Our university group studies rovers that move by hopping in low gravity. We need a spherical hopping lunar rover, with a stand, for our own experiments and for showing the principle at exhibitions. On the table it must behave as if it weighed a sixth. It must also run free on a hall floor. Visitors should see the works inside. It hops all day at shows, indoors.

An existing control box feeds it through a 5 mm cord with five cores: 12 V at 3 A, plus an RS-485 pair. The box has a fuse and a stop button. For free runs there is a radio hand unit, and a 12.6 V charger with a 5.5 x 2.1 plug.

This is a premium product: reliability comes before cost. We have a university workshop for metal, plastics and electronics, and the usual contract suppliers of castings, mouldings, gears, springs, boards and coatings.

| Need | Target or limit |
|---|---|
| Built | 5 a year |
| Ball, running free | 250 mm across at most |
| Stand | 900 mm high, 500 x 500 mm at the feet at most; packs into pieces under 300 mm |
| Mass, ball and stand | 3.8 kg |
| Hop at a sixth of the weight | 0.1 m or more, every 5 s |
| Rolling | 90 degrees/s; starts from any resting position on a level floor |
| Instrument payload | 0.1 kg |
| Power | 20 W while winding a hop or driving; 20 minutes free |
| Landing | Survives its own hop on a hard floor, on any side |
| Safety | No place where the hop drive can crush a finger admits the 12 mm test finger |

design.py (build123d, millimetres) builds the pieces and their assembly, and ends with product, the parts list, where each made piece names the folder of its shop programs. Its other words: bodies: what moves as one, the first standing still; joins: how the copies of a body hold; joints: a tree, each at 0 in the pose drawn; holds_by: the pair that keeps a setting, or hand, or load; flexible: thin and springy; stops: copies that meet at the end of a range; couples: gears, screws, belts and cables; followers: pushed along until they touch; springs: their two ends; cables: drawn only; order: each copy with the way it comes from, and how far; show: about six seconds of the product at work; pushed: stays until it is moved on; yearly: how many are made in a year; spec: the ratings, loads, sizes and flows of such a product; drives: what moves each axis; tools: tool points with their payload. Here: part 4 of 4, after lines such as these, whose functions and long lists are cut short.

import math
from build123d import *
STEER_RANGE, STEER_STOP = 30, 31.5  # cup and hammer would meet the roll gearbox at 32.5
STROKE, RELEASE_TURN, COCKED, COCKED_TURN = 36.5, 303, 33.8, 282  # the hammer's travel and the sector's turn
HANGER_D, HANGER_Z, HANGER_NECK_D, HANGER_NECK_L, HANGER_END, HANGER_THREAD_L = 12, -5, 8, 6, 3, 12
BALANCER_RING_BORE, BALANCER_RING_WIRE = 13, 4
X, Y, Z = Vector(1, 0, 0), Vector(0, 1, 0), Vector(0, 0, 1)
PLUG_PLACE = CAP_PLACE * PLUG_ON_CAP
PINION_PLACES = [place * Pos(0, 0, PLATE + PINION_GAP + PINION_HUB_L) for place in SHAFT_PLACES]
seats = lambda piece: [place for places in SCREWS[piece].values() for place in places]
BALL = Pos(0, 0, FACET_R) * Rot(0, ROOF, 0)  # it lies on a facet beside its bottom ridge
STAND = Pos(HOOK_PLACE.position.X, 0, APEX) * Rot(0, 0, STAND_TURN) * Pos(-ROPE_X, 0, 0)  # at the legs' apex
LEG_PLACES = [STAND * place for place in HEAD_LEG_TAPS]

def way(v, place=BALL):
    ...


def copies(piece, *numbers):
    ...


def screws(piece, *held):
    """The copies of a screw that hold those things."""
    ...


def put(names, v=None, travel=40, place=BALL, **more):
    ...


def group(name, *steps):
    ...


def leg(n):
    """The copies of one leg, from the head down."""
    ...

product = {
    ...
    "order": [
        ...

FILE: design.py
        group("roll drive", put("Drive bar-1"), put("Roll bush-1", X, 15), put(["Gearmotor-1", "Gearmotor shaft-1"], -X, 25), put(screws("Button screw long", "roll motor"), X, 20),
              put("Pinion-1", X, 20), put("Pinion screw-1", X, 12, BALL * PINION_PLACES[0])),
        group("idle bar", put("Idle bar-1"), put("Roll bush-2", -X, 15), put(["Slip ring-1", "Slip ring rotor-1"], X, 15), put(screws("Button screw short", "slip ring"), X, 25), put("Drive sleeve-1", -X, 15)),
        group("drive hub", put("Hub-1"), put("Wheel-1", -X, 25), put(copies("Wheel sleeve", 1, 2), -X, 20), put(screws("Shoulder screw", "roll wheel"), -X, 20)),
        group("hub board", put("Hub board-1"), put(["Hub socket-1", "Charging socket-1"], -X, 10), put(["Power switch-1", "Switch knob-1"], -X, 10)),
        # The rotor's wires are drawn through the hub as it goes on, and soldered to the hub board.
        group("idle hub", put("Hub-2"), put("Grommet-1", Z, 15), put(copies("Hub spacer", 1, 2, 3), X, 25), put("@hub board", X, 25), put(screws("Button screw short", "hub board"), X, 15)),
        group("core", put("Deck-1"), put(copies("Bush", 1, 2), Z, 15), put(copies("Dowel", *range(1, 7)), Z, 15), put("@hop drive", Z, 15), put(screws("Deck screw", "gear plates"), -Z, 20),
              put("@steer drive", Z, 110), put("@rear cheek", Z, 60), put(screws("Deck screw", "cheeks"), -Z, 30), put(copies("Buffer", 1, 2), -Z, 25),
              put("Pack cushion-1", Z, 110), put("@pack", Z, 110), put(screws("Button screw short", "strap"), Z, 80),
              put(copies("Strut", 1, 2), Z, 40), put("Strut screw-1", -Y, 45), put("Strut screw-2", Y, 45),
              put(copies("Board mount", 1, 2, 3, 4), Z, 15), put("@board", Z, 50), put(screws("Button screw short", "board"), Z, 20),
              put("@hammer", -Z, 150), put("Hammer cup-1", -Z, 30), put(screws("Button screw medium", "front of cup"), -Y, 15), put("Instrument bracket-1", Y, 15), put(screws("Cover screw", "bracket"), Y, 15),
              put(copies("Spring guide", 1, 2), Z, 90), put(copies("Hop spring", 1, 2), Z, 90), put(copies("Spring guide", 3, 4), Z, 25), put("Crosshead-1", Z, 15), put(screws("Crosshead screw", "crosshead"), Z, 20),
              put("Hood-1", Z, 90), put(screws("Button screw medium", "hood"), Z, 90),
              put("@front side bar", -Y, 30), put("@rear side bar", Y, 30), put("@roll drive", X, 40), put("@idle bar", -X, 40),
              put(screws("Button screw long", "front side bar"), -Y, 20), put(screws("Button screw long", "rear side bar"), Y, 20), put("@drive hub", X, 20), put("@idle hub", -X, 20),
              put([*copies("Lead tie", 1, 2), *copies("End tie", 1, 2)], in_place="threaded")),
        group("rover", put("Shell half-2"), put("@core", Z, 110), put("@upper half", Z, 110), put("Hub cover-1", X, 10), put("Hub cover-2", -X, 10),
              *[put(name, Z, 15, BALL * place) for name, place in zip(screws("Cover screw", "drive", "idle"), seats("Cover screw"))], put("Lead plug-1", -X, 30)),
        put("Stand head-1"),
        put("Hanger pin-1", -X, 15, STAND),
        *[put(name, Z, 15, place) for n, place in enumerate(LEG_PLACES, 1) for name in leg(n)],
        put(copies("Wire ferrule", 1, 2, 3), Z, 10, Pos()),  # they are threaded on the foot wire and crimped once it is taut
        put("Cord clip-1", X, 15, STAND),
        put("Clip screw-1", X, 15, STAND),
        group("balancer", put("Balancer-1"), put("Case screw-1", -Y, 15, STAND)),
        put("@balancer", path=[(0, 0, (BALANCER_RING_BORE - HANGER_NECK_D) / 2), way(-X * 60, STAND)]),
        put("Keeper washer-1", -X, 15, STAND),
        put("Keeper screw-1", -X, 15, STAND),
        put("@rover", -Y, 400, STAND),
        put("Snap hook-1", Z, 40, Pos()),
        put("Rope stop-1", Z, 20, Pos()),  # it is on the rope already
        put("Plug-1", X, 15, BALL * PLUG_PLACE),
        put("Receptacle-2", -X, 30, STAND),
        put("Plug-2", Z, 15, Pos()),
    ],
    "show": [
        {"move": {"wind": COCKED_TURN}, "seconds": 3.2, "steady": True},
        {"move": {"roll": 35}, "seconds": 0.6},
        {"move": {"roll": 0, "steer": -STEER_RANGE}, "seconds": 0.6},
        {"move": {"steer": 15}, "seconds": 0.8},
        {"move": {"wind": RELEASE_TURN + 9}, "seconds": 0.3, "steady": True},
        {"move": {"hop": 0}, "seconds": 0.1, "steady": True},
        {"move": {"lift": -130, "wind": 360}, "seconds": 0.6},
        {"move": {"lift": 0, "steer": 0}, "seconds": 0.6},
    ],
    "spec": {"grams": 3800, "volts": 12, "watts": 20},
}
